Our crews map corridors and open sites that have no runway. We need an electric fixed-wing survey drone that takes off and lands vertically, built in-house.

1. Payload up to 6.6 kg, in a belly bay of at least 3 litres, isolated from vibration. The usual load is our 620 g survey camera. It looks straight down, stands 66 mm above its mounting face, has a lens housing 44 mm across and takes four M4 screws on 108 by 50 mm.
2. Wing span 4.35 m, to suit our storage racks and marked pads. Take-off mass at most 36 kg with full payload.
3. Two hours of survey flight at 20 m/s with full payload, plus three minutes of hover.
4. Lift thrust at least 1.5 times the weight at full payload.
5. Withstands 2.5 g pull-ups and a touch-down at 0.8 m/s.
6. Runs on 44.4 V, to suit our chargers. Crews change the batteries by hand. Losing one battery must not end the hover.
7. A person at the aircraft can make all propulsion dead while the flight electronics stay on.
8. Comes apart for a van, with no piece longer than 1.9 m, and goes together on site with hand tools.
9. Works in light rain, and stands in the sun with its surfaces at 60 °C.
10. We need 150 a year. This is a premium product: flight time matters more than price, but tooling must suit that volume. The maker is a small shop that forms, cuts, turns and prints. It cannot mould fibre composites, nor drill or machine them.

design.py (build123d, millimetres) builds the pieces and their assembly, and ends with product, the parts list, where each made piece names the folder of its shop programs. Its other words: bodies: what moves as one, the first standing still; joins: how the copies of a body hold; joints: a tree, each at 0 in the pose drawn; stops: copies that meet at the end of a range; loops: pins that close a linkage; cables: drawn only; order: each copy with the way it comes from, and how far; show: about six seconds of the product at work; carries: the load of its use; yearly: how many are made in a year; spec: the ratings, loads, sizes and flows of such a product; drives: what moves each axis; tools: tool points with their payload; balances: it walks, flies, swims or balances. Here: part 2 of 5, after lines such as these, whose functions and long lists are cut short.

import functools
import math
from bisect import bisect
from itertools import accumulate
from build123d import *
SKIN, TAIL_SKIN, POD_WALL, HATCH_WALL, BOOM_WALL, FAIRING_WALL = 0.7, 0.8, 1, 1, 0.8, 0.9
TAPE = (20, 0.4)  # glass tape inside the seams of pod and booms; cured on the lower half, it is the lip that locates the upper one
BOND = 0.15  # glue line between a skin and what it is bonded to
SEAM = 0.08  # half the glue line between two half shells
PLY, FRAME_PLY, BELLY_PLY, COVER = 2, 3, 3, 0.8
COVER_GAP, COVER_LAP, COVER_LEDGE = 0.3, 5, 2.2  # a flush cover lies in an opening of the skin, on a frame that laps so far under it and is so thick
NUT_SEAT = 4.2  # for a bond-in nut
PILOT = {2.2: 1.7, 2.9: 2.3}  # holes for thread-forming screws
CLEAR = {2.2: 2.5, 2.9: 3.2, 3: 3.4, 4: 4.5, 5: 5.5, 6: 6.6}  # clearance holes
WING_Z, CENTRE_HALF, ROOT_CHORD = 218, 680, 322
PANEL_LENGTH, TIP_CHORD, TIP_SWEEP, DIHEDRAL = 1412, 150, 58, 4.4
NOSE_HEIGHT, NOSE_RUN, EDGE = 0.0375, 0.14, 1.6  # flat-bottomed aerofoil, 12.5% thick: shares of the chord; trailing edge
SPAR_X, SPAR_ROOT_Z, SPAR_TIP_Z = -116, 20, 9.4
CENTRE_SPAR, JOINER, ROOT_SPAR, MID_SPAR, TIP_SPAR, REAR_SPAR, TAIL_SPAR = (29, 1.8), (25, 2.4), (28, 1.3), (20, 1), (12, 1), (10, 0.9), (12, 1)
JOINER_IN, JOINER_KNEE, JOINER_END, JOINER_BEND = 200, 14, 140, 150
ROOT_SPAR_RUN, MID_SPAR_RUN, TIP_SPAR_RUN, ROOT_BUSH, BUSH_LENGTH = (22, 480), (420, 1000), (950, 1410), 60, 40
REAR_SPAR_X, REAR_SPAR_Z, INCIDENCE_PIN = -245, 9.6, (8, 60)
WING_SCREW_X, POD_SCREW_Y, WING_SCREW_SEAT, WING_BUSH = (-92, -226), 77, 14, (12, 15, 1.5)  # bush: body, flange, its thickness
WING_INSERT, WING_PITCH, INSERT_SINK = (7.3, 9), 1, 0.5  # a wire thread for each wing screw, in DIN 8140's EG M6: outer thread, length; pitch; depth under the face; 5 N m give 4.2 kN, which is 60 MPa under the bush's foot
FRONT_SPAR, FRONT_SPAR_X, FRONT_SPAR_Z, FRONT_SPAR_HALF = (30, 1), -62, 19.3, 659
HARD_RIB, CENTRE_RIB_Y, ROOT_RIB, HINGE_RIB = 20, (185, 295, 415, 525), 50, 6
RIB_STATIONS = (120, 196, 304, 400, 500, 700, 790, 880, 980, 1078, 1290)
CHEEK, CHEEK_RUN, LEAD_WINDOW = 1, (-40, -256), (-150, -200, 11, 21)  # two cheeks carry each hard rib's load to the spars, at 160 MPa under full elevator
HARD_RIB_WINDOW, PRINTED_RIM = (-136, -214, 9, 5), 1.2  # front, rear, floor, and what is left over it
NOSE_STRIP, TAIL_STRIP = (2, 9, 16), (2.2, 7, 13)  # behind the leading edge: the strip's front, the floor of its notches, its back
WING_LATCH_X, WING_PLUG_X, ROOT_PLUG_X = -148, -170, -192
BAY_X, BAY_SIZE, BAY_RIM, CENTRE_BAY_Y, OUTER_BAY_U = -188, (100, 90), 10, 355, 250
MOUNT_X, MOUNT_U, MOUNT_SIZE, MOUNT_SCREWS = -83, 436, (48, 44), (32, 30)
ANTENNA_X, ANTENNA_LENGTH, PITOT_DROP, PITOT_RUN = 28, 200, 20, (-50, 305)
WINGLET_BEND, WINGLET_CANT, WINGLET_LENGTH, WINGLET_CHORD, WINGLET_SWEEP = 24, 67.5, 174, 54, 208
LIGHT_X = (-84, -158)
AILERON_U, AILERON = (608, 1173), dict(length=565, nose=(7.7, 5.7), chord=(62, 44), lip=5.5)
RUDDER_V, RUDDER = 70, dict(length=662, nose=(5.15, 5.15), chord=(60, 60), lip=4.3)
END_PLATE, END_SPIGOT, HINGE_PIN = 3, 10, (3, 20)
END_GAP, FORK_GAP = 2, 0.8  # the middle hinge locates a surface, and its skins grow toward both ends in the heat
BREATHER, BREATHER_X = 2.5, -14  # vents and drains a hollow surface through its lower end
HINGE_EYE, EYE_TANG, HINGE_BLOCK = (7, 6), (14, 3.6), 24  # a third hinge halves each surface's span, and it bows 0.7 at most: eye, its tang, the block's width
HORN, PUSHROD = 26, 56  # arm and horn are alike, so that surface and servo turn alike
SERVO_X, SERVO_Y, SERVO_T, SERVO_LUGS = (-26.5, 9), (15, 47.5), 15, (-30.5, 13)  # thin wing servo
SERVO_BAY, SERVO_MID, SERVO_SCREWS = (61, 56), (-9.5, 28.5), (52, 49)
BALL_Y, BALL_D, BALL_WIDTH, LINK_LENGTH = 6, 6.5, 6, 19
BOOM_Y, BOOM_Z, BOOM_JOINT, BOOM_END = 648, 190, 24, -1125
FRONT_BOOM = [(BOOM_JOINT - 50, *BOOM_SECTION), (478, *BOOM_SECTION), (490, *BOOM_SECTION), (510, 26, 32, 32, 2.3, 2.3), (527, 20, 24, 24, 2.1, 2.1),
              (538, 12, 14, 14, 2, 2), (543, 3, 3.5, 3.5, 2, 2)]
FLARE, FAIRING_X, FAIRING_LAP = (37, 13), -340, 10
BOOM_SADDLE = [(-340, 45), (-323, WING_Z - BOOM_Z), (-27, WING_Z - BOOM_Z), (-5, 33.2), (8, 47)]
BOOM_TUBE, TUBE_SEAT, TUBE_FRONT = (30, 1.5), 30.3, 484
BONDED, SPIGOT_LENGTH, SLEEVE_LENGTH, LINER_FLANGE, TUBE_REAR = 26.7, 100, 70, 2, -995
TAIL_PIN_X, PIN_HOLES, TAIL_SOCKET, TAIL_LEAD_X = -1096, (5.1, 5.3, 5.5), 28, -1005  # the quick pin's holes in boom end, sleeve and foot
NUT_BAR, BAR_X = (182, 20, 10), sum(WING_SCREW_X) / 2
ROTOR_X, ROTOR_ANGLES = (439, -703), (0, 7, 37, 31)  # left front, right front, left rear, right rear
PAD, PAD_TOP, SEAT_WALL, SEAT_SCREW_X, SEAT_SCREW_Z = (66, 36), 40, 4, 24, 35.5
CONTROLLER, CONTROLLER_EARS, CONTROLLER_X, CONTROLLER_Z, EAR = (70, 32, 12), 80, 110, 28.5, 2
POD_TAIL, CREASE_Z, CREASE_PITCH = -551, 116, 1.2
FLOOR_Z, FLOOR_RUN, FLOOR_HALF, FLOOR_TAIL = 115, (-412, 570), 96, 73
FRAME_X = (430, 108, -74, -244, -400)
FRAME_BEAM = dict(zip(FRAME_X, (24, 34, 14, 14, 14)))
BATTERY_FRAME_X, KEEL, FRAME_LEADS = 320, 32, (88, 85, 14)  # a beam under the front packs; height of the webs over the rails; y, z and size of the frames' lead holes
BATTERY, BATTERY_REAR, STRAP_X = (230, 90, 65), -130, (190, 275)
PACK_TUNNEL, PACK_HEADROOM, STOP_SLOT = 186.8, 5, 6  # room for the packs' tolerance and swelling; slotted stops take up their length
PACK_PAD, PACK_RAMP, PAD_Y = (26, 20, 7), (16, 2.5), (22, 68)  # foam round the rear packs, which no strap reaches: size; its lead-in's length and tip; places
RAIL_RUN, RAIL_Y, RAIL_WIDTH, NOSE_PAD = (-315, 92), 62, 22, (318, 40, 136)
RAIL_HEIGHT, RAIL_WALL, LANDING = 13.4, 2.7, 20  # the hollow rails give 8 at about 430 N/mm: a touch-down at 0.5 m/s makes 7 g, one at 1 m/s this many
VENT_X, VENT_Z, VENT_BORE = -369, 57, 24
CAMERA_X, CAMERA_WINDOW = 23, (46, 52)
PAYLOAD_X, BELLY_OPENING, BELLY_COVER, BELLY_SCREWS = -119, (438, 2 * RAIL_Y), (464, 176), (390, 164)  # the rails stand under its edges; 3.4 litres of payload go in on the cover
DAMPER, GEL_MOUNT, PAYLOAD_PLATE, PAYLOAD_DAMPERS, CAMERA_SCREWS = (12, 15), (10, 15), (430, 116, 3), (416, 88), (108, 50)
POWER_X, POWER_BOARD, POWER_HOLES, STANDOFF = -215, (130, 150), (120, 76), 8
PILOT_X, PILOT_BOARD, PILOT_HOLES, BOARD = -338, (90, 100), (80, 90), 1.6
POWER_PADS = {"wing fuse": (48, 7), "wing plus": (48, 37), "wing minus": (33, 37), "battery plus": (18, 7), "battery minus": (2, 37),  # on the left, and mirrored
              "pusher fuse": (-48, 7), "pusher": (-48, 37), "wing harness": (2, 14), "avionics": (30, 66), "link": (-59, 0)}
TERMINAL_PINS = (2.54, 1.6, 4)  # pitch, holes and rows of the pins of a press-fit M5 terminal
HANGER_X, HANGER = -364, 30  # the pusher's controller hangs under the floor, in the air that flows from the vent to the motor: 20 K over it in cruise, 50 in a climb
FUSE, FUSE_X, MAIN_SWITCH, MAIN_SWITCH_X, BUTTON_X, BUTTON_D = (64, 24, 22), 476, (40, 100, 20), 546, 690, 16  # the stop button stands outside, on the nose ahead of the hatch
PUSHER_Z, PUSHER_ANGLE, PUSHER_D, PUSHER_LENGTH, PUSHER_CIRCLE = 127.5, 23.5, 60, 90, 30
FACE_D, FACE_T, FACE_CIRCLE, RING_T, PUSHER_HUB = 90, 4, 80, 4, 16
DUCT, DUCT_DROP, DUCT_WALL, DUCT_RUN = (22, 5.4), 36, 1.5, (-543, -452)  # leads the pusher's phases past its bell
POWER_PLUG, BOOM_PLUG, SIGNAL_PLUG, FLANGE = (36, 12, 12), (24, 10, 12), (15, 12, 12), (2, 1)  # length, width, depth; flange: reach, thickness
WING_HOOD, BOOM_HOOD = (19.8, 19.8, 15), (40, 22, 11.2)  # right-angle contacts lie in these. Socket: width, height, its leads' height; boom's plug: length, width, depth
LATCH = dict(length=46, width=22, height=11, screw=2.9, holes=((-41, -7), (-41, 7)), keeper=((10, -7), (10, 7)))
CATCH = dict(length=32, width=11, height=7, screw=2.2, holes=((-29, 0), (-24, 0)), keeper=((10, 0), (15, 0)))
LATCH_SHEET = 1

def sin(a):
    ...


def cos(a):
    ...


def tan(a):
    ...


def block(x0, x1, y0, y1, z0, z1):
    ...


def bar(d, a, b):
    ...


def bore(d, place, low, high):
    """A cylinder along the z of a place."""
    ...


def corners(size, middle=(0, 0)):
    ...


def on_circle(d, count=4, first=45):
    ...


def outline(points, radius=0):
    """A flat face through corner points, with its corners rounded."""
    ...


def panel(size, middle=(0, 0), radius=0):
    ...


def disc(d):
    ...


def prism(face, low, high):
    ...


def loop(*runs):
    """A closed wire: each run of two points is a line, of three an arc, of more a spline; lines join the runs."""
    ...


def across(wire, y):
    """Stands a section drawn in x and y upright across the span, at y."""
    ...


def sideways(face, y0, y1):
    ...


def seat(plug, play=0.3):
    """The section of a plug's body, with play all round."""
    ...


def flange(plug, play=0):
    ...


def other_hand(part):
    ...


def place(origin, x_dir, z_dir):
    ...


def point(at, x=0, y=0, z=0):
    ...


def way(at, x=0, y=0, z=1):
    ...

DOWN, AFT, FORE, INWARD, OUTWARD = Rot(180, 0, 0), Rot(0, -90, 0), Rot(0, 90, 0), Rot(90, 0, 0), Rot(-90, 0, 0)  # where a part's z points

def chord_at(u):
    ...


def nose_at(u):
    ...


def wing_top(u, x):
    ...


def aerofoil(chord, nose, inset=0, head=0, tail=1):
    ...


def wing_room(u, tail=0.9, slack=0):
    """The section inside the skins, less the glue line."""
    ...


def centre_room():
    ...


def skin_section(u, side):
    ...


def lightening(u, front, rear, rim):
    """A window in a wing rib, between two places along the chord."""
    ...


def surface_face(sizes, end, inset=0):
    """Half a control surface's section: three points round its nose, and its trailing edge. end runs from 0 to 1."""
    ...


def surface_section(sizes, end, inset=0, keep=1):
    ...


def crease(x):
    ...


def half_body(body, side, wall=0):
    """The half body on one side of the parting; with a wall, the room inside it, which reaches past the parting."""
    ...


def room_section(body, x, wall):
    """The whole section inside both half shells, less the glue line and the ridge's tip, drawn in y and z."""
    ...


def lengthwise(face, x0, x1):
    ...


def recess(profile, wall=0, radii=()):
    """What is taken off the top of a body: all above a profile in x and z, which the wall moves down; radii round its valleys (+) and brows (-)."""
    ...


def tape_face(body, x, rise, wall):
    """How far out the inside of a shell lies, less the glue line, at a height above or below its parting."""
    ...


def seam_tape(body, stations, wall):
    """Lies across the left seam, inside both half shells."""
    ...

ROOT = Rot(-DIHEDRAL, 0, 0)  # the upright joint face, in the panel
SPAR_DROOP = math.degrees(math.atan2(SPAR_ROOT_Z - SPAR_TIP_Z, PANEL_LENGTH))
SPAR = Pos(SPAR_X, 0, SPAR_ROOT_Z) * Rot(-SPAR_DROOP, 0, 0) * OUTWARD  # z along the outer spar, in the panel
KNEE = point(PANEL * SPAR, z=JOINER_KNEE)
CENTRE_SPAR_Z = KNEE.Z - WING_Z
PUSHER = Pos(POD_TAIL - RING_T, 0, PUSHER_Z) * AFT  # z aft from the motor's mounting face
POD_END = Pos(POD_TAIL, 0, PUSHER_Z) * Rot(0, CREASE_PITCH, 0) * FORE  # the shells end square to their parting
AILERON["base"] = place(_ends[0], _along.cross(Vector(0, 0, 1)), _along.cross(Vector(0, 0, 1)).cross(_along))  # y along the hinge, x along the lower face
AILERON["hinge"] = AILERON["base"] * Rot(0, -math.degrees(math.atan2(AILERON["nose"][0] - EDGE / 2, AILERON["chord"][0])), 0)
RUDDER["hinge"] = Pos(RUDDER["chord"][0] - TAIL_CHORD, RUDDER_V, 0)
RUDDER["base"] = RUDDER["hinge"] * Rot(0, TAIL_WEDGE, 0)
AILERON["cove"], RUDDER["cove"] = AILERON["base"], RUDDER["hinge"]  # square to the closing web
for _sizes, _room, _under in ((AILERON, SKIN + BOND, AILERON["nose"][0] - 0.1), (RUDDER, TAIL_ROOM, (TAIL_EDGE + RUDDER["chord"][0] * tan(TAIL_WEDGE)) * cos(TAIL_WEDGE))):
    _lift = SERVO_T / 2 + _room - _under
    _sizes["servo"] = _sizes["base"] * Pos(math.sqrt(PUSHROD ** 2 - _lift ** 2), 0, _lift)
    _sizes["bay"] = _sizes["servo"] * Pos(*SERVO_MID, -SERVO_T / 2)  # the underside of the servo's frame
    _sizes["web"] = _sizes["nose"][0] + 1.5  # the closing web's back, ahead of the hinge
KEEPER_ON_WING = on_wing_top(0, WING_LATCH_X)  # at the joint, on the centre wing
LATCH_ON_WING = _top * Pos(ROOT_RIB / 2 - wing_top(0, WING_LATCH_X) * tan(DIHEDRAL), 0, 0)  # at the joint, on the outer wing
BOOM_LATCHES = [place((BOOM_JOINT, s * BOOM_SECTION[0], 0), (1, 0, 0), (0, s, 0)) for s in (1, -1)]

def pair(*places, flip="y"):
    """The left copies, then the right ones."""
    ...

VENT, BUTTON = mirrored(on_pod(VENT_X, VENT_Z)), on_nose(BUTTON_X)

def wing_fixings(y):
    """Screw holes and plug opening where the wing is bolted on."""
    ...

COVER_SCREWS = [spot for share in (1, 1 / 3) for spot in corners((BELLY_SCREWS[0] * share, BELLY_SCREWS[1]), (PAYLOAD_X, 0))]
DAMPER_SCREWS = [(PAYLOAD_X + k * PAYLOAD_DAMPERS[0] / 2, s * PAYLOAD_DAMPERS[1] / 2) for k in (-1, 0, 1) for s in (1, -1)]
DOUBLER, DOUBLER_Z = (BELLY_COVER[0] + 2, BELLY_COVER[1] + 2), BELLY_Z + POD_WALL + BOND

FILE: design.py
def make_battery_frame():
    """A beam from flank to flank under the front packs' ends, drawn in y and z."""
    x, depth = BATTERY_FRAME_X, 64
    lip = tape_face("pod", x, -TAPE[0] / 2, POD_WALL) - TAPE[1] - 0.4
    with BuildPart() as frame:
        with BuildSketch():
            add(room_section("pod", x + FRAME_PLY / 2, POD_WALL))
            add(panel((400, depth), (0, FLOOR_Z - BOND - depth / 2)), mode=Mode.INTERSECT)
            add([panel((40, 50), (s * (lip + 20), crease(x) - TAPE[0] / 2 + 24.5)) for s in (1, -1)], mode=Mode.SUBTRACT)  # the seam's tape
            add(panel((2 * FLOOR_HALF, 2 * (FLOOR_Z - FRAME_BEAM[FRAME_X[1]])), radius=24), mode=Mode.SUBTRACT)
        extrude(amount=FRAME_PLY)
    return frame.part


def make_belly_keel():
    """A web on the doubler, along the opening's edge: it takes a rail's load to the frames, at 33 MPa in a firm landing.."""
    aft, fore = RAIL_RUN[0], FRAME_X[1] + FRAME_PLY / 2
    with BuildPart() as keel:
        with BuildSketch(Plane.XZ):
            add(outline([(aft, 0), (fore, 0), (fore, KEEL), (FRAME_X[3] - 10, KEEL), (aft, 8)]))
        extrude(amount=FRAME_PLY / 2, both=True)
    return keel.part


BATTERY_FRONT = BATTERY_REAR + 2 * BATTERY[0] + 0.4
STOP_SCREWS = [(x, y) for x in (BATTERY_REAR - 15.2, BATTERY_FRONT + 15.2) for y in (24, -24)]
HANGERS = [(HANGER_X, s * CONTROLLER_EARS / 2) for s in (1, -1)]
BOARD_SCREWS = corners(POWER_HOLES, (POWER_X, 0)) + corners(PILOT_HOLES, (PILOT_X, 0))


def make_floor():
    """Battery tray and avionics deck."""
    half = [(FLOOR_RUN[0], FLOOR_TAIL), (-350, FLOOR_TAIL), (-300, FLOOR_HALF), (FRAME_X[0] + 12, FLOOR_HALF), (FLOOR_RUN[1], MAIN_SWITCH[1] / 2 + 4)]
    with BuildPart() as floor:
        with BuildSketch():
            add(outline(half + [(x, -y) for x, y in half[::-1]], 5))
            for x, length in ((-194, 60), (-103, 38), (-24, 68), (58, 68), (147, 50), (232, 56), (388, 56)):
                add([panel((length, 52 if x < BATTERY_REAR else 66), (x, y), 10) for y in (48, -48)], mode=Mode.SUBTRACT)
            with Locations(*((x, s * FLOOR_HALF) for x in STRAP_X for s in (1, -1))):
                Rectangle(27, 2 * (FLOOR_HALF - BATTERY[1] - 0.2), mode=Mode.SUBTRACT)
            add(panel((46, 104), (PILOT_X + 7, 0), 10), mode=Mode.SUBTRACT)
            with Locations(*BOARD_SCREWS, *HANGERS):
                Circle(CLEAR[3] / 2, mode=Mode.SUBTRACT)
            with Locations(*STOP_SCREWS):
                Circle(NUT_SEAT / 2, mode=Mode.SUBTRACT)
        extrude(amount=FRAME_PLY)
    return floor.part


def make_battery_stop():
    """Keeps the packs from sliding, and is set to them in its slots."""
    with BuildPart() as stop:
        with BuildSketch(Plane.XZ):
            Polygon((-15, 0), (9, 0), (9, 4), (-12, 4), (-12, 20), (-15, 20), align=None)
        extrude(amount=31, both=True)
        with BuildSketch(Plane.XZ):
            Polygon((-12, 4), (1, 4), (-12, 20), align=None)
        extrude(amount=12, both=True)
        with BuildSketch():
            with Locations(*((0, y) for _, y in STOP_SCREWS[:2])):
                SlotCenterToCenter(STOP_SLOT, CLEAR[3])
        extrude(amount=4, mode=Mode.SUBTRACT)
    return stop.part


def make_pack_pad():
    """A foam wedge in the front wing frame's tunnel, drawn free."""
    (length, width, thick), (ramp, tip) = PACK_PAD, PACK_RAMP
    with BuildPart() as pad:
        with BuildSketch():
            add(outline([(ramp - length, 0), (ramp, 0), (ramp, tip), (0, thick), (ramp - length, thick)]))
        extrude(amount=width / 2, both=True)
    return pad.part


def make_nut_bar():
    """Takes the inserts of two wing screws, and a plug, under the pod's deck."""
    with BuildPart() as nut_bar:
        with BuildSketch():
            Rectangle(*NUT_BAR[:2])
            add(panel((POWER_PLUG[0] + 0.2, POWER_PLUG[1] + 0.2), (WING_PLUG_X - BAR_X, 0), 3.1), mode=Mode.SUBTRACT)
            add([panel((length, 14), (x - BAR_X, 0), 3.5) for x, length in ((-124.5, 47), (-204.5, 25))], mode=Mode.SUBTRACT)
            with Locations(*((x - BAR_X, 0) for x in WING_SCREW_X)):
                Circle(WING_INSERT[0] / 2, mode=Mode.SUBTRACT)
        extrude(amount=-NUT_BAR[2])
    return nut_bar.part


def make_tail_ring():
    """Closes the pod's tail and carries the pusher's face plate; its duct keeps the leads off the bell."""
    with BuildPart() as ring:
        with BuildSketch(Plane(PUSHER)):
            Circle(51)
        extrude(amount=-2 * RING_T)
        split(bisect_by=Plane(POD_END).offset(-BOND), keep=Keep.BOTTOM)
        add(Solid.make_loft([Plane.YZ.offset(x) * room_section("pod", x, POD_WALL + 0.05).outer_wire() for x in (POD_TAIL - 2, POD_TAIL + 14)], True))
        add(bore(PUSHER_D + 10, PUSHER, -30, 1), mode=Mode.SUBTRACT)
        add(lengthwise(panel([size + 2 * DUCT_WALL for size in DUCT], (0, PUSHER_Z - DUCT_DROP), 3), *DUCT_RUN))
        add(lengthwise(panel(DUCT, (0, PUSHER_Z - DUCT_DROP), 1.5), POD_TAIL - 2.5, DUCT_RUN[1]), mode=Mode.SUBTRACT)
        add(lengthwise(panel((DUCT[0], 8), (0, PUSHER_Z - DUCT_DROP + 4)), POD_TAIL - 2.5, DUCT_RUN[0]), mode=Mode.SUBTRACT)
        add([bore(4, PUSHER * Pos(x, y), -8, 1) for x, y in on_circle(FACE_CIRCLE)], mode=Mode.SUBTRACT)
    return ring.part


def motor_face_windows():
    """Eight openings between the spokes, for the cooling air."""
    cell = Face(loop([(20 * cos(-17), 20 * sin(-17)), (20, 0), (20 * cos(17), 20 * sin(17))], [(35.5 * cos(19), 35.5 * sin(19)), (35.5, 0), (35.5 * cos(-19), 35.5 * sin(-19))]))
    cell = cell.fillet_2d(3, cell.vertices())
    return [Rot(0, 0, 22.5 + 45 * k) * cell for k in range(8)]


def make_motor_face():
    with BuildPart() as face:
        with BuildSketch():
            Circle(FACE_D / 2)
            Circle(7, mode=Mode.SUBTRACT)
            add(motor_face_windows(), mode=Mode.SUBTRACT)
            with Locations(*on_circle(PUSHER_CIRCLE)):
                Circle(CLEAR[4] / 2, mode=Mode.SUBTRACT)
            with Locations(*on_circle(FACE_CIRCLE)):
                Circle(CLEAR[3] / 2, mode=Mode.SUBTRACT)
        extrude(amount=FACE_T)
    return face.part


def make_vent():
    """Cooling air inlet on the right flank: a bezel that follows the skin, with a slotted grille."""
    plate = VENT * prism(panel((38, 44), radius=12), -15, 15)
    with BuildPart() as vent:
        add(half_body("pod", -1, -2.4) & plate)
        add(half_body("pod", -1, -BOND), mode=Mode.SUBTRACT)
        add(bore(VENT_BORE - 0.3, VENT, -3, 1.2))
        with BuildSketch(Plane(VENT)):
            for x, length in ((-7.5, 13), (-2.5, 20), (2.5, 20), (7.5, 13)):
                with Locations((x, 0)):
                    SlotOverall(length, 3.6, rotation=90)
        extrude(amount=6, both=True, mode=Mode.SUBTRACT)
    return vent.part


def rail_section(wall=0):
    half, low, bevel = RAIL_WIDTH / 2 - wall, wall - RAIL_HEIGHT, round(4 - wall * (1 - tan(22.5)), 1)
    return [(-half, -wall), (-half, low + bevel), (bevel - half, low), (half - bevel, low), (half, low + bevel), (half, -wall)]


def make_belly_rail():
    with BuildPart() as rail:
        with BuildSketch(Plane.YZ):
            add(outline(rail_section()))
            add(outline(rail_section(RAIL_WALL)), mode=Mode.SUBTRACT)  # its walls fold under a landing
        extrude(amount=RAIL_RUN[1] - RAIL_RUN[0])
    return rail.part


def make_nose_pad():
    with BuildPart() as pad:
        with BuildSketch():
            RectangleRounded(*NOSE_PAD[1:], 4)
        extrude(amount=3)
    return pad.part


def make_belly_doubler():
    """Stiffens the payload opening and holds the nuts for the cover's screws."""
    with BuildPart() as doubler:
        with BuildSketch():
            add([panel(DOUBLER, (PAYLOAD_X, 0), 14)])
            add(panel(BELLY_OPENING, (PAYLOAD_X, 0), 6), mode=Mode.SUBTRACT)
            with Locations(*COVER_SCREWS):
                Circle(NUT_SEAT / 2, mode=Mode.SUBTRACT)
        extrude(amount=FRAME_PLY)
    return doubler.part


def cover_plate(size, screws, screw, openings=()):
    with BuildPart() as cover:
        with BuildSketch():
            RectangleRounded(*size, 4)
            with Locations(*corners(screws)):
                Circle(CLEAR[screw] / 2, mode=Mode.SUBTRACT)
            for opening in openings:
                add(opening, mode=Mode.SUBTRACT)
        extrude(amount=COVER / 2, both=True)
    return cover.part


def make_belly_cover():
    """Carries the rails below and the payload above, and comes off with both."""
    with BuildPart() as cover:
        with BuildSketch():
            add(panel(BELLY_COVER, (PAYLOAD_X, 0), 12))
            add(panel(CAMERA_WINDOW, (CAMERA_X, 0), 4), mode=Mode.SUBTRACT)
            with Locations(*COVER_SCREWS, *DAMPER_SCREWS):
                Circle(CLEAR[3] / 2, mode=Mode.SUBTRACT)
        extrude(amount=BELLY_PLY)
    return cover.part


PAYLOAD_BARS = [PAYLOAD_X + k * PAYLOAD_DAMPERS[0] / 4 for k in (-2, -1, 0)] + [CAMERA_X - CAMERA_SCREWS[0] / 2, CAMERA_X + CAMERA_SCREWS[0] / 2]
PAYLOAD_SCREWS = corners(CAMERA_SCREWS, (CAMERA_X, 0)) + [(x, s * (PAYLOAD_PLATE[1] / 2 - 6)) for x in PAYLOAD_BARS for s in (1, -1)]


def make_payload_plate():
    """Stands on six dampers, which its load only presses."""
    with BuildPart() as plate:
        with BuildSketch():
            add(panel(PAYLOAD_PLATE[:2], (PAYLOAD_X, 0), 6))
            add([panel((b - a - 14, PAYLOAD_PLATE[1] - 52), ((a + b) / 2, 0), 8) for a, b in zip(PAYLOAD_BARS, PAYLOAD_BARS[1:])], mode=Mode.SUBTRACT)  # they clear the camera's collar, and the strips beside them bear a limp load at 20 g with 216 MPa
            with Locations(*DAMPER_SCREWS):
                Circle(CLEAR[3] / 2, mode=Mode.SUBTRACT)
            with Locations(*PAYLOAD_SCREWS):
                Circle(2, mode=Mode.SUBTRACT)
        extrude(amount=PAYLOAD_PLATE[2])
    return plate.part


def make_catch_pad():
    """Bonded behind a skin, for the screws of a hatch catch."""
    with BuildPart() as pad:
        with BuildSketch():
            RectangleRounded(12, 12, 2)
            with Locations((-2.5, 0), (2.5, 0)):
                Circle(PILOT[CATCH["screw"]] / 2, mode=Mode.SUBTRACT)
        extrude(amount=-7.5)
    return pad.part


def terminal_pins():
    pitch, _, rows = TERMINAL_PINS
    return GridLocations(pitch, pitch, rows, rows)


def circuit_board(size, holes, terminals=()):
    with BuildPart() as board:
        with BuildSketch():
            Rectangle(*size)
            with Locations(*corners(holes)):
                Circle(1.6, mode=Mode.SUBTRACT)
            for terminal in terminals:
                with Locations(terminal), terminal_pins():
                    Circle(TERMINAL_PINS[1] / 2, mode=Mode.SUBTRACT)
        extrude(amount=BOARD)
    return board.part


def make_power_board():
    return circuit_board(POWER_BOARD, POWER_HOLES, [(POWER_PADS[name][0], side * POWER_PADS[name][1]) for name, side in LUGGED + FUSE_FEEDS])


def make_autopilot_board():
    return circuit_board(PILOT_BOARD, PILOT_HOLES)


# ---------------------------------------------------------------- centre wing
HARD_RIB_Y, END_RIB_Y = (POD_SCREW_Y, BOOM_Y), CENTRE_HALF - HARD_RIB / 2
CENTRE_RIBS = [0, *CENTRE_RIB_Y, *(-y for y in CENTRE_RIB_Y)]
BAY_SCREWS = (BAY_SIZE[0] - BAY_RIM, BAY_SIZE[1] - BAY_RIM)


def cover_opening(size, middle):
    return panel([side + 2 * COVER_GAP for side in size], middle, 4 + COVER_GAP)


def wing_latch_screws(at, holes):
    return [at * Pos(x, y, LATCH_SHEET) for x, y in LATCH[holes]]


def make_upper_centre_skin():
    with BuildPart() as skin:
        with BuildSketch(Plane.XZ):
            add(Face(skin_section(0, 1)))
        extrude(amount=CENTRE_HALF, both=True)
        with BuildSketch():
            with Locations(*((x, s * y) for x in WING_SCREW_X for y in HARD_RIB_Y for s in (1, -1))):
                Circle(WING_BUSH[1] / 2 + 0.2)
        extrude(amount=50, mode=Mode.SUBTRACT)
        add([bore(CLEAR[LATCH["screw"]], at, -4, 1) for at in pair(*wing_latch_screws(Pos(0, CENTRE_HALF) * KEEPER_ON_WING, "keeper"))], mode=Mode.SUBTRACT)
    return skin.part


def make_lower_centre_skin():
    with BuildPart() as skin:
        with BuildSketch(Plane.XZ):
            add(Face(skin_section(0, -1)))
        extrude(amount=CENTRE_HALF, both=True)
        with BuildSketch():
            for s in (1, -1):
                add(cover_opening(BAY_SIZE, (BAY_X, s * CENTRE_BAY_Y)))
                for y in HARD_RIB_Y:
                    add(wing_fixings(s * y))
        extrude(amount=2, both=True, mode=Mode.SUBTRACT)
    return skin.part


def make_centre_rib():
    with BuildPart() as rib:
        with BuildSketch(Plane.XZ):
            add(centre_room())
            add([lightening(0, -138, -232, 4), Pos(-30, 17) * disc(18), wing_nose_notch(0), *spar_seats()], mode=Mode.SUBTRACT)
        extrude(amount=PLY / 2, both=True)
    return rib.part


def make_centre_nose_strip():
    """Its notches space and clock the ribs, its ends stop the end ribs, and it backs the skins' seam."""
    ends = [(s * (END_RIB_Y - HARD_RIB / 2 - BOND), -NOSE_STRIP[0], -NOSE_STRIP[2]) for s in (-1, 1)]
    return nose_strip(ends, [(y, PLY + 0.2, 0.1 - NOSE_STRIP[1]) for y in CENTRE_RIBS])


def lead_window(wider=0):
    front, rear, low, high = LEAD_WINDOW
    return panel((front - rear + 2 * wider, high - low + 2 * wider), ((front + rear) / 2, (low + high) / 2), 4)


def spar_seats(wider=0.1):
    """For the centre wing's main, rear and front spar."""
    spars = (SPAR_X, CENTRE_SPAR_Z, CENTRE_SPAR), (REAR_SPAR_X, REAR_SPAR_Z, REAR_SPAR), (FRONT_SPAR_X, FRONT_SPAR_Z, FRONT_SPAR)
    return [Pos(x, z) * disc(size[0] + 2 * wider) for x, z, size in spars]


def between_spars():
    """The wing's section from ahead of the front spar to behind the rear one."""
    return centre_room() & panel((CHEEK_RUN[0] - CHEEK_RUN[1], 100), (sum(CHEEK_RUN) / 2, 0))


def make_rib_cheek():
    """Bonded to a face of a hard rib and round the three spars."""
    with BuildPart() as cheek:
        with BuildSketch(Plane.XZ):
            add(between_spars())
            add([lead_window(), *spar_seats()], mode=Mode.SUBTRACT)
        extrude(amount=CHEEK / 2, both=True)
    return cheek.part


def make_hard_rib():
    """Takes the screws and the plug of the pod or of a boom."""
    front, rear, floor, left = HARD_RIB_WINDOW
    with BuildPart() as rib:
        with BuildSketch(Plane.XZ):
            add(between_spars())
            add(outline([(front, floor), *((x, wing_top(0, x) - left) for x in (front, rear)), (rear, floor)], 4), mode=Mode.SUBTRACT)
            add([panel((POWER_PLUG[0] + 0.3, 2 * WING_HOOD[2]), (WING_PLUG_X, 0)), *spar_seats()], mode=Mode.SUBTRACT)
        extrude(amount=HARD_RIB / 2, both=True)
        for x in WING_SCREW_X:
            add([bar(WING_BUSH[0] + 0.2, (x, 0, 0), (x, 0, 50)), bar(WING_BUSH[1] + 0.4, (x, 0, WING_SCREW_SEAT - WING_BUSH[2]), (x, 0, 50))], mode=Mode.SUBTRACT)
    return rib.part


ROOT_PLUG = Pos(ROOT_PLUG_X, 0, 16) * OUTWARD  # on the joint face
SOCKET_BACK = Pos(0, 0, FLANGE[1] + 2 * SEAM)  # a signal socket's face, from the seat of its plug's flange


def socket_seat(at):
    """Clocks a signal socket and backs it by a ledge, with room for the plug's flange before it and for the leads behind."""
    return [at * prism(face, *run) for face, run in ((flange(SIGNAL_PLUG, 0.6), (-4, 0)), (seat(SIGNAL_PLUG), (-1, SIGNAL_PLUG[2])), (seat(SIGNAL_PLUG, -2), (0, SIGNAL_PLUG[2] + 8)))]


def make_end_rib():
    """Ends the centre wing; holds the outer wing's plug and the latch's keeper."""
    plug = Pos(ROOT_PLUG_X, ROOT_PLUG.position.Z)
    with BuildPart() as rib:
        with BuildSketch(Plane.XZ):
            add(centre_room())
            add(Face(aerofoil(ROOT_CHORD, 0, SKIN + BOND + PRINTED_RIM, 0.02, 0.89)), mode=Mode.SUBTRACT)
            add([panel((width, 100), (x, 0)) for x, width in ((0, 2 * NOSE_STRIP[2]), (-60, PRINTED_RIM), (SPAR_X, 8), (ROOT_PLUG_X, 3), (REAR_SPAR_X, 4))])  # struts
            add([*spar_seats(1.6)[:2], plug * seat(SIGNAL_PLUG, 3), panel((22, 20), (WING_LATCH_X, wing_top(0, WING_LATCH_X)))])
            add(centre_room(), mode=Mode.INTERSECT)
            add([*spar_seats(0.125)[:2], plug * seat(SIGNAL_PLUG)], mode=Mode.SUBTRACT)
        extrude(amount=HARD_RIB / 2, both=True)
        add([bore(PILOT[LATCH["screw"]], at, -12, 1) for at in wing_latch_screws(Pos(0, HARD_RIB / 2) * KEEPER_ON_WING, "keeper")], mode=Mode.SUBTRACT)
    return rib.part


def tube(size, length):
    with BuildPart() as piece:
        with BuildSketch():
            Circle(size[0] / 2)
            Circle(size[0] / 2 - size[1], mode=Mode.SUBTRACT)
        extrude(amount=length)
    return piece.part


def make_centre_spar():
    return tube(CENTRE_SPAR, 2 * CENTRE_HALF)


def make_front_spar():
    return tube(FRONT_SPAR, 2 * FRONT_SPAR_HALF)


def make_rear_spar():
    return tube(REAR_SPAR, 2 * CENTRE_HALF)  # its ends take the incidence pins


def cover_frame(size, opening, screws, bosses):
    """Bonded inside the skin: a ledge on which a cover lies flush, with bosses for its screws.."""
    with BuildPart() as frame:
        with BuildSketch():
            RectangleRounded(*(side + 2 * COVER_LAP for side in size), 4 + COVER_LAP)
            add(opening, mode=Mode.SUBTRACT)
        extrude(amount=COVER_LEDGE)
        with Locations(*corners(screws)):
            Cylinder(3, bosses, align=(Align.CENTER, Align.CENTER, Align.MIN))
        add([bar(PILOT[2.2], (x, y, 0), (x, y, bosses)) for x, y in corners(screws)], mode=Mode.SUBTRACT)
    return frame.part


def make_bay_frame():
    return cover_frame(BAY_SIZE, panel([side - 2 * BAY_RIM for side in BAY_SIZE], radius=5), BAY_SCREWS, 6)


def make_bay_cover():
    return cover_plate(BAY_SIZE, BAY_SCREWS, 2.2)


def make_radio_cover():
    """Aluminium: the radio is bonded on it with heat-conducting glue, and stays 42 K over still air."""
    return cover_plate(BAY_SIZE, BAY_SCREWS, 2.2, [Pos(ANTENNA_X, 0) * Face(Wire.make_circle(3.25))])  # hole for an SMA socket, 1/4-36


# ---------------------------------------------------------------- outer wing
def surface_cutout(sizes):
    """The bay of a control surface, in plan."""
    hinge = sizes["base"]
    edge = [point(hinge, x, y) for x, y in ((sizes["lip"], -END_GAP), (sizes["lip"], sizes["length"] + END_GAP), (-120, sizes["length"] + END_GAP), (-120, -END_GAP))]
    return prism(outline([(p.X, p.Y) for p in edge], 1.6), -40, 40)


def servo_openings(sizes):
    """The servo's way in and its cover's screw holes, cut square to the chord plane."""
    bay = sizes["bay"] * Pos(0, 0, -SKIN / 2)
    flat = place((bay.position.X, bay.position.Y, 0), way(bay, 1, 0, 0), (0, 0, 1))
    holes = [Pos(point(bay, x, y).X, point(bay, x, y).Y) * Face(Wire.make_circle(CLEAR[2.2] / 2 + 0.1)) for x, y in corners(SERVO_SCREWS)]
    return [prism(face, -20, 1.5) for face in (flat * panel((SERVO_BAY[0] - 7, 41), radius=2), *holes)]

def outer_skin(side):
    with BuildPart() as skin:
        add(Solid.make_loft([across(skin_section(u, side), u) for u in (-5, PANEL_LENGTH - BOND)], True))
        split(bisect_by=Plane(ROOT * OUTWARD).offset(2 * SEAM + BOND))
        add(surface_cutout(AILERON), mode=Mode.SUBTRACT)
        if side > 0:
            add([bore(CLEAR[LATCH["screw"]], at, -4, 1) for at in wing_latch_screws(LATCH_ON_WING, "holes")], mode=Mode.SUBTRACT)
        else:
            add(servo_openings(AILERON), mode=Mode.SUBTRACT)
            with BuildSketch():
                add([cover_opening(BAY_SIZE, (BAY_X, OUTER_BAY_U)), cover_opening(MOUNT_SIZE, (MOUNT_X, MOUNT_U))])
            extrude(amount=2, both=True, mode=Mode.SUBTRACT)
    return skin.part


@functools.cache
def make_left_upper_wing_skin():
    return outer_skin(1)


@functools.cache
def make_left_lower_wing_skin():
    return outer_skin(-1)


def make_right_upper_wing_skin():
    return other_hand(make_left_upper_wing_skin())


def make_right_lower_wing_skin():
    return other_hand(make_left_lower_wing_skin())


def spar_hole(u, slack=0.1):
    d = ROOT_SPAR[0] if u < ROOT_SPAR_RUN[1] else MID_SPAR[0] if u < MID_SPAR_RUN[1] else TIP_SPAR[0]
    return Pos(SPAR_X, SPAR_ROOT_Z - u * tan(SPAR_DROOP)) * Face(Wire.make_circle(d / 2 + slack))


def hinge_x(u):
    return point(AILERON["base"], y=(u - AILERON_U[0]) / way(AILERON["base"], 0, 1, 0).Y).X


STRIP = Pos(0, 0, NOSE_HEIGHT * ROOT_CHORD - SEAM) * Rot(-math.degrees(math.atan(NOSE_HEIGHT * (ROOT_CHORD - TIP_CHORD) / PANEL_LENGTH)), 0, 0)  # the plane of the nose's seam
STRIP_RUN = (4, PANEL_LENGTH - 12)


def nose_notch(nose, height, strip):
    """Blunts a rib's nose and slots it for the nose strip."""
    return panel((2 * strip[1], PLY + 0.2), (nose, height)) + panel((2 * strip[0] + 4.6, 40), (nose, height))


def wing_nose_notch(u):
    return nose_notch(nose_at(u), point(STRIP, y=u).Z, NOSE_STRIP)


def nose_strip(ends, notches):
    """Ends are y and the x of front and back; notches are y, width and the x of their floor."""
    with BuildPart() as strip:
        with BuildSketch():
            add(outline([(front, y) for y, front, _ in ends] + [(back, y) for y, _, back in ends[::-1]]))
            add([panel((40, width), (floor - 20, y)) for y, width, floor in notches], mode=Mode.SUBTRACT)
        extrude(amount=PLY / 2, both=True)
    return strip.part


def hinge_rib_nose(end):
    """Where a hinge rib, which stands askew, meets the nose strip."""
    at = hinge_rib_place(end)
    return point(at, nose_at(at.position.Y) - NOSE_STRIP[1] - at.position.X).Y


def make_wing_nose_strip():
    """Its notches space and clock the ribs, its ends stop root rib and winglet, and it backs the skins' seam."""
    ribs = [*((u, PLY + 0.2) for u in RIB_STATIONS), *((hinge_rib_nose(end), HINGE_RIB + 0.5) for end in (0, 1))]
    ends = [(u, nose_at(u) - NOSE_STRIP[0] - 1.4 * k, nose_at(u) - NOSE_STRIP[2]) for k, u in enumerate(STRIP_RUN)]
    return nose_strip(ends, [(u, width, nose_at(u) - NOSE_STRIP[1] + 0.25) for u, width in ribs])


WING_RIBS = [n + " wing rib" for n in ("First", "Second", "Third", "Fourth", "Fifth", "Sixth", "Seventh", "Eighth", "Ninth", "Tenth", "Eleventh")]


def wing_rib(u):
    """A rib of the outer wing."""
    in_bay = AILERON_U[0] < u < AILERON_U[1]
    end = hinge_x(u) + AILERON["web"] + PLY + 0.2 if in_bay else nose_at(u) - 0.88 * chord_at(u)
    hole = spar_hole(u).bounding_box()
    with BuildPart() as rib:
        with BuildSketch(Plane.XZ):
            add(Face(wing_room(u + PLY / 2, (nose_at(u + PLY / 2) - end) / chord_at(u + PLY / 2))))
            add([spar_hole(u), wing_nose_notch(u)], mode=Mode.SUBTRACT)
            add(lightening(u, nose_at(u) - 0.09 * chord_at(u), hole.max.X + 7, 4), mode=Mode.SUBTRACT)
            add(lightening(u, hole.min.X - 7, max(end + 7, nose_at(u) - 0.72 * chord_at(u)), 4), mode=Mode.SUBTRACT)
        extrude(amount=PLY / 2, both=True)
    return rib.part


def make_first_wing_rib():
    return wing_rib(RIB_STATIONS[0])


def make_second_wing_rib():
    return wing_rib(RIB_STATIONS[1])


def make_third_wing_rib():
    return wing_rib(RIB_STATIONS[2])


def make_fourth_wing_rib():
    return wing_rib(RIB_STATIONS[3])


def make_fifth_wing_rib():
    return wing_rib(RIB_STATIONS[4])


def make_sixth_wing_rib():
    return wing_rib(RIB_STATIONS[5])


def make_seventh_wing_rib():
    return wing_rib(RIB_STATIONS[6])


def make_eighth_wing_rib():
    return wing_rib(RIB_STATIONS[7])


def make_ninth_wing_rib():
    return wing_rib(RIB_STATIONS[8])


def make_tenth_wing_rib():
    return wing_rib(RIB_STATIONS[9])


def make_eleventh_wing_rib():
    return wing_rib(RIB_STATIONS[10])


def hinge_rib_offsets(sizes):
    return -END_GAP - HINGE_RIB / 2, sizes["length"] + END_GAP + HINGE_RIB / 2


def hinge_rib_place(end):
    return AILERON["base"] * Pos(0, hinge_rib_offsets(AILERON)[end], 0)


def aileron_hinge_rib(end):
    """Stands square to the hinge line and bears the aileron's pin."""
    at = hinge_rib_place(end)
    spar = point(at.inverse() * SPAR, z=at.position.Y)
    u = point(at, spar.X).Y
    spar = point(at.inverse() * SPAR, z=u)
    room = Solid.make_loft([across(wing_room(v, 0.88, 0.1), v) for v in (u - 40, u + 40)], True)
    cut = section(Part() + at.inverse() * room, Plane.XZ, mode=Mode.PRIVATE).face()
    with BuildPart() as rib:
        extrude(cut, amount=HINGE_RIB / 2, both=True)
        if not end:
            extrude(cut & across(panel((32, 80), (spar.X, 0)), 0), amount=HINGE_RIB / 2 + 1.5, both=True)  # collar round the spar
        with BuildSketch(Plane.XZ):
            Circle(HINGE_PIN[0] / 2 + 0.15)
            with Locations((spar.X, spar.Z)):
                Circle((MID_SPAR, TIP_SPAR)[end][0] / 2 + (0.3, 0.25)[end])
            with Locations((spar.X - SPAR_X, -at.position.Z)):
                add(lightening(u, nose_at(u) - 0.1 * chord_at(u), SPAR_X + 16, 3.5))
                add(lightening(u, SPAR_X - (16, 10)[end], at.position.X + (24, 8)[end], (3.5, 3)[end]))
        extrude(amount=HINGE_RIB, both=True, mode=Mode.SUBTRACT)
        nose = hinge_rib_nose(end)
        add(at.inverse() * sideways(wing_nose_notch(nose), nose - HINGE_RIB, nose + HINGE_RIB), mode=Mode.SUBTRACT)
    return rib.part


def make_inner_hinge_rib():
    return aileron_hinge_rib(0)


def make_outer_hinge_rib():
    return aileron_hinge_rib(1)


def tang_slot(middle):
    return panel((HINGE_EYE[1] + 0.2, EYE_TANG[1] + 0.2), (middle, 0))


def make_aileron_web():
    """Closes the wing ahead of the aileron."""
    run = (0.1 - END_GAP, AILERON["length"] + END_GAP - 0.1)
    ends = [point(AILERON["base"], AILERON["web"], y) for y in run]
    with BuildPart() as web:
        with BuildSketch():
            low = [(y, SKIN + BOND - p.Z) for y, p in zip(run, ends)]
            high = [(y, wing_top(p.Y, p.X) - SKIN - BOND - 0.05 - p.Z) for y, p in zip(run, ends)]
            add(outline(low + high[::-1]))
            add(tang_slot(AILERON["length"] / 2), mode=Mode.SUBTRACT)
        extrude(amount=PLY / 2, both=True)
    return web.part


@functools.cache
def make_left_root_rib():
    """Two webs round joiner and spar, with seats for the incidence pin, the plug and the latch."""
    room = Solid.make_loft([across(wing_room(u), u) for u in (-5, ROOT_RIB)], True)
    pin, socket = ROOT * Pos(REAR_SPAR_X, 0, REAR_SPAR_Z) * OUTWARD, ROOT * ROOT_PLUG * SOCKET_BACK
    with BuildPart() as rib:
        add(block(-300, 5, -6, 8, 0, 50))
        add(ROOT * sideways(Face(aerofoil(ROOT_CHORD - 2, 0, SKIN + BOND + PRINTED_RIM + 0.4, 0.06, 0.88)), 2.4, 20), mode=Mode.SUBTRACT)
        add(block(WING_LATCH_X - 14, SPAR_X + 20, ROOT_RIB - 4, ROOT_RIB + 1, 0, 50))
        add([block(WING_LATCH_X - 11, SPAR_X - 17, ROOT_RIB - 12, ROOT_RIB, 27, 50), *(block(SPAR_X + x - 1, SPAR_X + x + 1, 0, ROOT_RIB, 0, 50) for x in (17, -17))])
        add([bore(INCIDENCE_PIN[0] + 5, pin, 0, INCIDENCE_PIN[1] / 2 + 2), socket * prism(seat(SIGNAL_PLUG, 5), -1, SIGNAL_PLUG[2] + 1.5)])
        add(room, mode=Mode.INTERSECT)
        split(bisect_by=Plane(ROOT * OUTWARD).offset(2 * SEAM))
        add([bore(ROOT_SPAR[0] + 0.25, SPAR, 20, 60), bore(JOINER[0] + 2.4, SPAR, -10, 20)], mode=Mode.SUBTRACT)
        add([bore(INCIDENCE_PIN[0] + 0.15, pin, -1, INCIDENCE_PIN[1] / 2 + 0.1), *socket_seat(socket)], mode=Mode.SUBTRACT)
        add(STRIP * block(-NOSE_STRIP[2] - 0.5, 1, STRIP_RUN[0] - 0.1, 10, -PLY / 2 - 0.1, PLY / 2 + 0.1), mode=Mode.SUBTRACT)
        add(sideways(lightening(0, -26, -90, 5), -10, 12), mode=Mode.SUBTRACT)
        add([bore(PILOT[LATCH["screw"]], at, -14, 1) for at in wing_latch_screws(LATCH_ON_WING, "holes")], mode=Mode.SUBTRACT)
    return rib.part


def make_right_root_rib():
    return other_hand(make_left_root_rib())


JOINER_ANGLE = DIHEDRAL - SPAR_DROOP
JOINER_LEGS = (JOINER_IN + KNEE.Y - CENTRE_HALF, JOINER_END - JOINER_KNEE)


def make_joiner():
    """Bent to the dihedral: one leg is bonded in the root spar, and the other slides into the centre spar.."""
    with BuildPart() as joiner:
        with BuildLine():
            FilletPolyline((0, -JOINER_LEGS[0], 0), (0, 0, 0), (0, JOINER_LEGS[1] * cos(JOINER_ANGLE), JOINER_LEGS[1] * sin(JOINER_ANGLE)), radius=JOINER_BEND)
        with BuildSketch(Plane.XZ.offset(JOINER_LEGS[0])):
            Circle(JOINER[0] / 2)
            Circle(JOINER[0] / 2 - JOINER[1], mode=Mode.SUBTRACT)
        sweep()
        chamfer(joiner.faces().sort_by(Axis.Y)[0].outer_wire().edges() + joiner.faces().sort_by(Axis.Y)[-1].outer_wire().edges(), 0.5)
    return joiner.part


def make_root_spar():
    return tube(ROOT_SPAR, ROOT_SPAR_RUN[1] - ROOT_SPAR_RUN[0])


def make_mid_spar():
    return tube(MID_SPAR, MID_SPAR_RUN[1] - MID_SPAR_RUN[0])


def make_tip_spar():
    return tube(TIP_SPAR, TIP_SPAR_RUN[1] - TIP_SPAR_RUN[0])


def step_bush(outer, inner, length):
    """Bonded between two spars of different size."""
    with BuildPart() as bush:
        with BuildSketch():
            Circle(outer[0] / 2 - outer[1] - 0.1)
            Circle(inner[0] / 2 + 0.1, mode=Mode.SUBTRACT)
        extrude(amount=length)
        chamfer(bush.edges().filter_by(GeomType.CIRCLE), 0.5)
    return bush.part


def make_root_bush():
    return step_bush(ROOT_SPAR, MID_SPAR, ROOT_BUSH)


def make_spar_bush():
    return step_bush(MID_SPAR, TIP_SPAR, BUSH_LENGTH)


WINGLET_TURN = WINGLET_CANT - DIHEDRAL
WINGLET, BLADE_UPRIGHT = Pos(0, PANEL_LENGTH + 2 * SEAM, 0), Rot(90 - WINGLET_TURN, 0, 0)


def winglet_plane(turn, up=0):
    return Pos(0, 0, WINGLET_BEND) * Rot(turn, 0, 0) * Pos(0, up, -WINGLET_BEND)


LIGHTS = [winglet_plane(WINGLET_TURN * 0.6) * Pos(x, 0, 0) * DOWN for x in LIGHT_X]


def winglet_body(inset=0, head=0, tail=1, top=1):
    """The bend at the wing's tip and the swept blade above it."""
    cut = lambda chord, nose: across(aerofoil(chord, nose, inset, head, tail), 0)
    bend = [winglet_plane(WINGLET_TURN * k / 4) * cut(TIP_CHORD - k * k / 2, -TIP_SWEEP - k * k / 2) for k in range(5)]
    chord, nose = TIP_CHORD - 8, -TIP_SWEEP - 8
    end = winglet_plane(WINGLET_TURN, WINGLET_LENGTH * top) * cut(chord + (WINGLET_CHORD - chord) * top, nose + (-WINGLET_SWEEP - nose) * top)
    return [Solid.make_loft(bend), Solid.make_loft([bend[-1], end], True)]


@functools.cache
def make_left_winglet():
    blister = winglet_plane(WINGLET_TURN, 30) * Pos(-158, 0, 0)
    with BuildPart() as winglet:
        add(winglet_body())
        add(winglet_body(1, 0.04, 0.8, 0.92), mode=Mode.SUBTRACT)
        add(Solid.make_loft([blister * Pos(0, 0, z) * Wire.make_ellipse(a, b) for z, a, b in ((0.5, 50, 21), (-2, 41, 16.5), (-3.6, 27, 10), (-4.3, 9, 3))]))  # over the compass
        add(sideways(Face(wing_room(PANEL_LENGTH, 0.85)), -12, 0))  # spigot
        add(sideways(Face(aerofoil(TIP_CHORD, -TIP_SWEEP, 0.5, 0.02, 0.86)), -0.1, 0.8))
        add(bore(TIP_SPAR[0] + 0.25, WINGLET.inverse() * SPAR, PANEL_LENGTH - 20, PANEL_LENGTH - 1), mode=Mode.SUBTRACT)
        add([sideways(lightening(PANEL_LENGTH, a, b, 2), -13, 1.5) for a, b in ((-74, -106), (-127, -168))], mode=Mode.SUBTRACT)
        add([bore(6.2, at, -3, 2) for at in LIGHTS], mode=Mode.SUBTRACT)
        add(BLADE_UPRIGHT * winglet.part, mode=Mode.REPLACE)
    return winglet.part


def make_right_winglet():
    return other_hand(make_left_winglet())


def make_mount_backing():
    return cover_frame(MOUNT_SIZE, disc(20), MOUNT_SCREWS, 9)


def make_mount_cover():
    return cover_plate(MOUNT_SIZE, MOUNT_SCREWS, 2.2)  # blanks the right wing's pitot station


def make_pitot_pylon():
    with BuildPart() as pylon:
        with BuildSketch():
            RectangleRounded(*MOUNT_SIZE, 4)
            with Locations(*corners(MOUNT_SCREWS)):
                Circle(CLEAR[2.2] / 2, mode=Mode.SUBTRACT)
        extrude(amount=-1.5)
        with BuildSketch():
            Ellipse(20, 4.5)
        extrude(amount=-PITOT_DROP)
        with BuildSketch(Plane.YZ):
            with Locations((0, -PITOT_DROP)):
                Circle(6.5)
        extrude(amount=28, both=True)
        add([bar(8.2, (-30, 0, -PITOT_DROP), (30, 0, -PITOT_DROP)), bar(5, (0, 0, 1), (0, 0, -PITOT_DROP))], mode=Mode.SUBTRACT)
    return pylon.part


# ---------------------------------------------------------------- control surfaces and their linkage
def surface_skin(sizes):
    ends, sections = (END_PLATE + SEAM, sizes["length"] - END_PLATE - SEAM), []
    for y in ends:
        (arc, edge), (inner_arc, inner_edge) = (surface_face(sizes, y / sizes["length"], inset) for inset in (0, SKIN))
        sections.append(across(loop(arc, [edge, inner_edge], inner_arc[::-1]), y))
    with BuildPart() as skin:
        add(Solid.make_loft(sections, True))
        add(prism(panel((20, HINGE_EYE[1] + 2 * FORK_GAP), (11, sizes["length"] / 2), 1.6), -20, 20), mode=Mode.SUBTRACT)  # for the middle hinge
    return skin.part


def make_aileron_skin():
    return surface_skin(AILERON)  # left upper, right lower


def make_mirrored_aileron_skin():
    return other_hand(surface_skin(AILERON))  # right upper, left lower


def make_ruddervator_skin():
    return surface_skin(RUDDER)


def surface_end(sizes, end):
    """Closes a control surface and holds its hinge pin; the inner one carries the horn and has the breather."""
    with BuildPart() as plug:
        with BuildSketch(Plane.XZ):
            add(surface_section(sizes, end))
            if not end:
                add(outline([(-1, 0), (-26, 0), (-5, -HORN - 2), (4.5, -HORN + 1), (-1, -9)]))
                with Locations((0, -HORN)):
                    Circle(5)
                    Circle(1.55, mode=Mode.SUBTRACT)
        extrude(amount=-END_PLATE)
        with BuildSketch(Plane.XZ.offset(-END_PLATE)):  # spigot
            add(surface_section(sizes, end + 0.03 * (not end), SKIN + BOND, 0.6))
        extrude(amount=-END_SPIGOT)
        add(bar(HINGE_PIN[0] + 0.1, (0, -1, 0), (0, 20, 0)), mode=Mode.SUBTRACT)
        if not end:
            add(bar(BREATHER, (BREATHER_X, -1, 0), (BREATHER_X, 20, 0)), mode=Mode.SUBTRACT)
    return plug.part


def make_left_aileron_horn():
    return surface_end(AILERON, 0)


def make_right_aileron_horn():
    return other_hand(surface_end(AILERON, 0))


def make_aileron_end():
    return surface_end(AILERON, 1)


def make_right_ruddervator_horn():
    return surface_end(RUDDER, 0)


def make_left_ruddervator_horn():
    return other_hand(surface_end(RUDDER, 0))


def make_ruddervator_end():
    return surface_end(RUDDER, 1)


def hinge_block(sizes):
    """A fork inside the middle of a control surface, which holds the third hinge pin."""
    with BuildPart() as fork:
        with BuildSketch(Plane.XZ):
            add(surface_section(sizes, 0.5 + HINGE_BLOCK / 2 / sizes["length"], SKIN + BOND, 0.6))
        extrude(amount=HINGE_BLOCK / 2, both=True)
        add(block(-HINGE_EYE[0] / 2 - 0.6, 20, -HINGE_EYE[1] / 2 - FORK_GAP, HINGE_EYE[1] / 2 + FORK_GAP, -20, 20), mode=Mode.SUBTRACT)
        add(bar(HINGE_PIN[0] + 0.1, (0, -HINGE_BLOCK, 0), (0, HINGE_BLOCK, 0)), mode=Mode.SUBTRACT)
    return fork.part


def make_aileron_hinge_block():
    return hinge_block(AILERON)


def make_ruddervator_hinge_block():
    return hinge_block(RUDDER)


def make_hinge_eye():
    """Bears the middle pin."""
    with BuildPart() as eye:
        with BuildSketch(Plane.XZ):
            Circle(HINGE_EYE[0] / 2)
            add(panel(EYE_TANG, (EYE_TANG[0] / 2, 0), 0.8))
            Circle(HINGE_PIN[0] / 2 + 0.15, mode=Mode.SUBTRACT)
        extrude(amount=HINGE_EYE[1] / 2, both=True)
    return eye.part


def make_servo_frame():
    """Bonded inside the skin: two bridges take the servo's lugs, four corners the cover's screws."""
    lugs = [(x - SERVO_MID[0], 0) for x in SERVO_LUGS]
    with BuildPart() as frame:
        with BuildSketch():
            RectangleRounded(*SERVO_BAY, 3)
        extrude(amount=5)
        with BuildSketch():
            with Locations(*((x + math.copysign(2.1, x), y) for x, y in lugs)):
                Rectangle(11.4, 15)
            RectangleRounded(*SERVO_BAY, 3, mode=Mode.INTERSECT)
        extrude(amount=SERVO_T / 2 + 5)
        with BuildSketch():
            with Locations((sum(SERVO_X) / 2 - SERVO_MID[0], 0)):
                Rectangle(SERVO_X[1] - SERVO_X[0] + 0.8, 42)
        extrude(amount=20, mode=Mode.SUBTRACT)
        with BuildSketch():
            with Locations(*lugs):
                Rectangle(8.6, 9)
            with Locations((-SERVO_MID[0], 18.5), (-SERVO_MID[0], -18.5)):  # the arm swings here
                Rectangle(26, 5)
        extrude(amount=SERVO_T / 2 + 0.75, mode=Mode.SUBTRACT)
        add([bar(PILOT[2.2], (x, y, 0), (x, y, 20)) for x, y in lugs + corners(SERVO_SCREWS)], mode=Mode.SUBTRACT)
    return frame.part


def make_servo_cover():
    return cover_plate(SERVO_BAY, SERVO_SCREWS, 2.2, [panel((28, 5), (-SERVO_MID[0], BALL_Y + BALL_WIDTH / 2 + 1.5 - SERVO_MID[1]), 2)])


# ---------------------------------------------------------------- booms
def boom_latch_screws(holes):
    return [at * Pos(x, y, LATCH_SHEET) for at in BOOM_LATCHES for x, y in LATCH[holes]]


def boom_shell(body, side):
    front = body == "front"
    rotor = ROTOR_X[not front]
    controller = rotor - CONTROLLER_X if front else rotor + CONTROLLER_X
    run = (BOOM_JOINT + SEAM, 600) if front else (BOOM_END, (FAIRING_X if side > 0 else BOOM_JOINT) - SEAM)
    with BuildPart() as shell:
        add(half_body(body, side))
        add(half_body(body, side, BOOM_WALL), mode=Mode.SUBTRACT)
        add(block(*run, -50, 50, -50, 50), mode=Mode.INTERSECT)
        with BuildSketch():
            if side > 0:
                add(panel((PAD[0] + 0.4, PAD[1] + 0.4), (rotor, 0), 3.2))
            else:
                with Locations((rotor, 0), (controller, 0)):  # drains
                    Circle(1.5)
            if not front:
                with Locations((TAIL_PIN_X, 0)):
                    Circle(2.6)
        extrude(amount=50 * side, mode=Mode.SUBTRACT)
        if front or side < 0:
            add([bore(CLEAR[LATCH["screw"]], at, -6, 1) for at in boom_latch_screws("keeper" if front else "holes")], mode=Mode.SUBTRACT)
    return shell.part


def make_wing_fairing():
    """The rear boom's top under the wing, flush with the shells: its fillets run into the wing's lower face, and a lip laps under the shell behind it."""
    seam, joggle = FAIRING_X + SEAM, BOOM_WALL + BOND
    over_tapes = panel((80, 40), (0, TAPE[0] / 2 + 21))
    lip = lambda wall, x0, x1: lengthwise(room_section("rear", FAIRING_X, wall - BOND) & over_tapes, x0, x1)
    with BuildPart() as fairing:
        add(half_body("fairing", 1).cut(recess(BOOM_SADDLE, 0, (2, 60, 12))))
        add(half_body("fairing", 1, FAIRING_WALL).cut(recess(BOOM_SADDLE, FAIRING_WALL, (2, 60, 12))), mode=Mode.SUBTRACT)
        add(block(seam, BOOM_JOINT - SEAM, -50, 50, -50, 50), mode=Mode.INTERSECT)
        add([lip(FAIRING_WALL / 2, seam, seam + 2), lip(joggle, seam - FAIRING_LAP, seam)])
        add(lengthwise(room_section("rear", FAIRING_X, BOOM_WALL + FAIRING_WALL), seam - FAIRING_LAP, seam + 3), mode=Mode.SUBTRACT)
        with BuildSketch():
            add(wing_fixings(0))
        extrude(amount=50, mode=Mode.SUBTRACT)
        add([bore(CLEAR[LATCH["screw"]], at, -6, 1) for at in boom_latch_screws("holes")], mode=Mode.SUBTRACT)
    return fairing.part


def make_upper_front_boom():
    return boom_shell("front", 1)


def make_lower_front_boom():
    return boom_shell("front", -1)


def make_upper_rear_boom():
    return boom_shell("rear", 1)


def make_lower_rear_boom():
    return boom_shell("rear", -1)


def boom_room(wall=BOOM_WALL):
    return room_section("front", 200, wall)


def make_front_boom_tape():
    return seam_tape("front", (COLLAR_END + 1, FRONT_BOOM[1][0]), BOOM_WALL)


def make_rear_boom_tape():
    """Ends where the tube itself backs the seam."""
    return seam_tape("rear", range(-985, SOCKET_END, 30), BOOM_WALL)


def make_front_boom_tube():
    return tube(BOOM_TUBE, TUBE_FRONT - BOOM_JOINT - SEAM)


def make_rear_boom_tube():
    return tube(BOOM_TUBE, BOOM_JOINT - SEAM - LINER_FLANGE - TUBE_REAR)


def turned_tube(outside, inside):
    return turned([(diameter / 2, z) for diameter, z in outside + inside[::-1]])
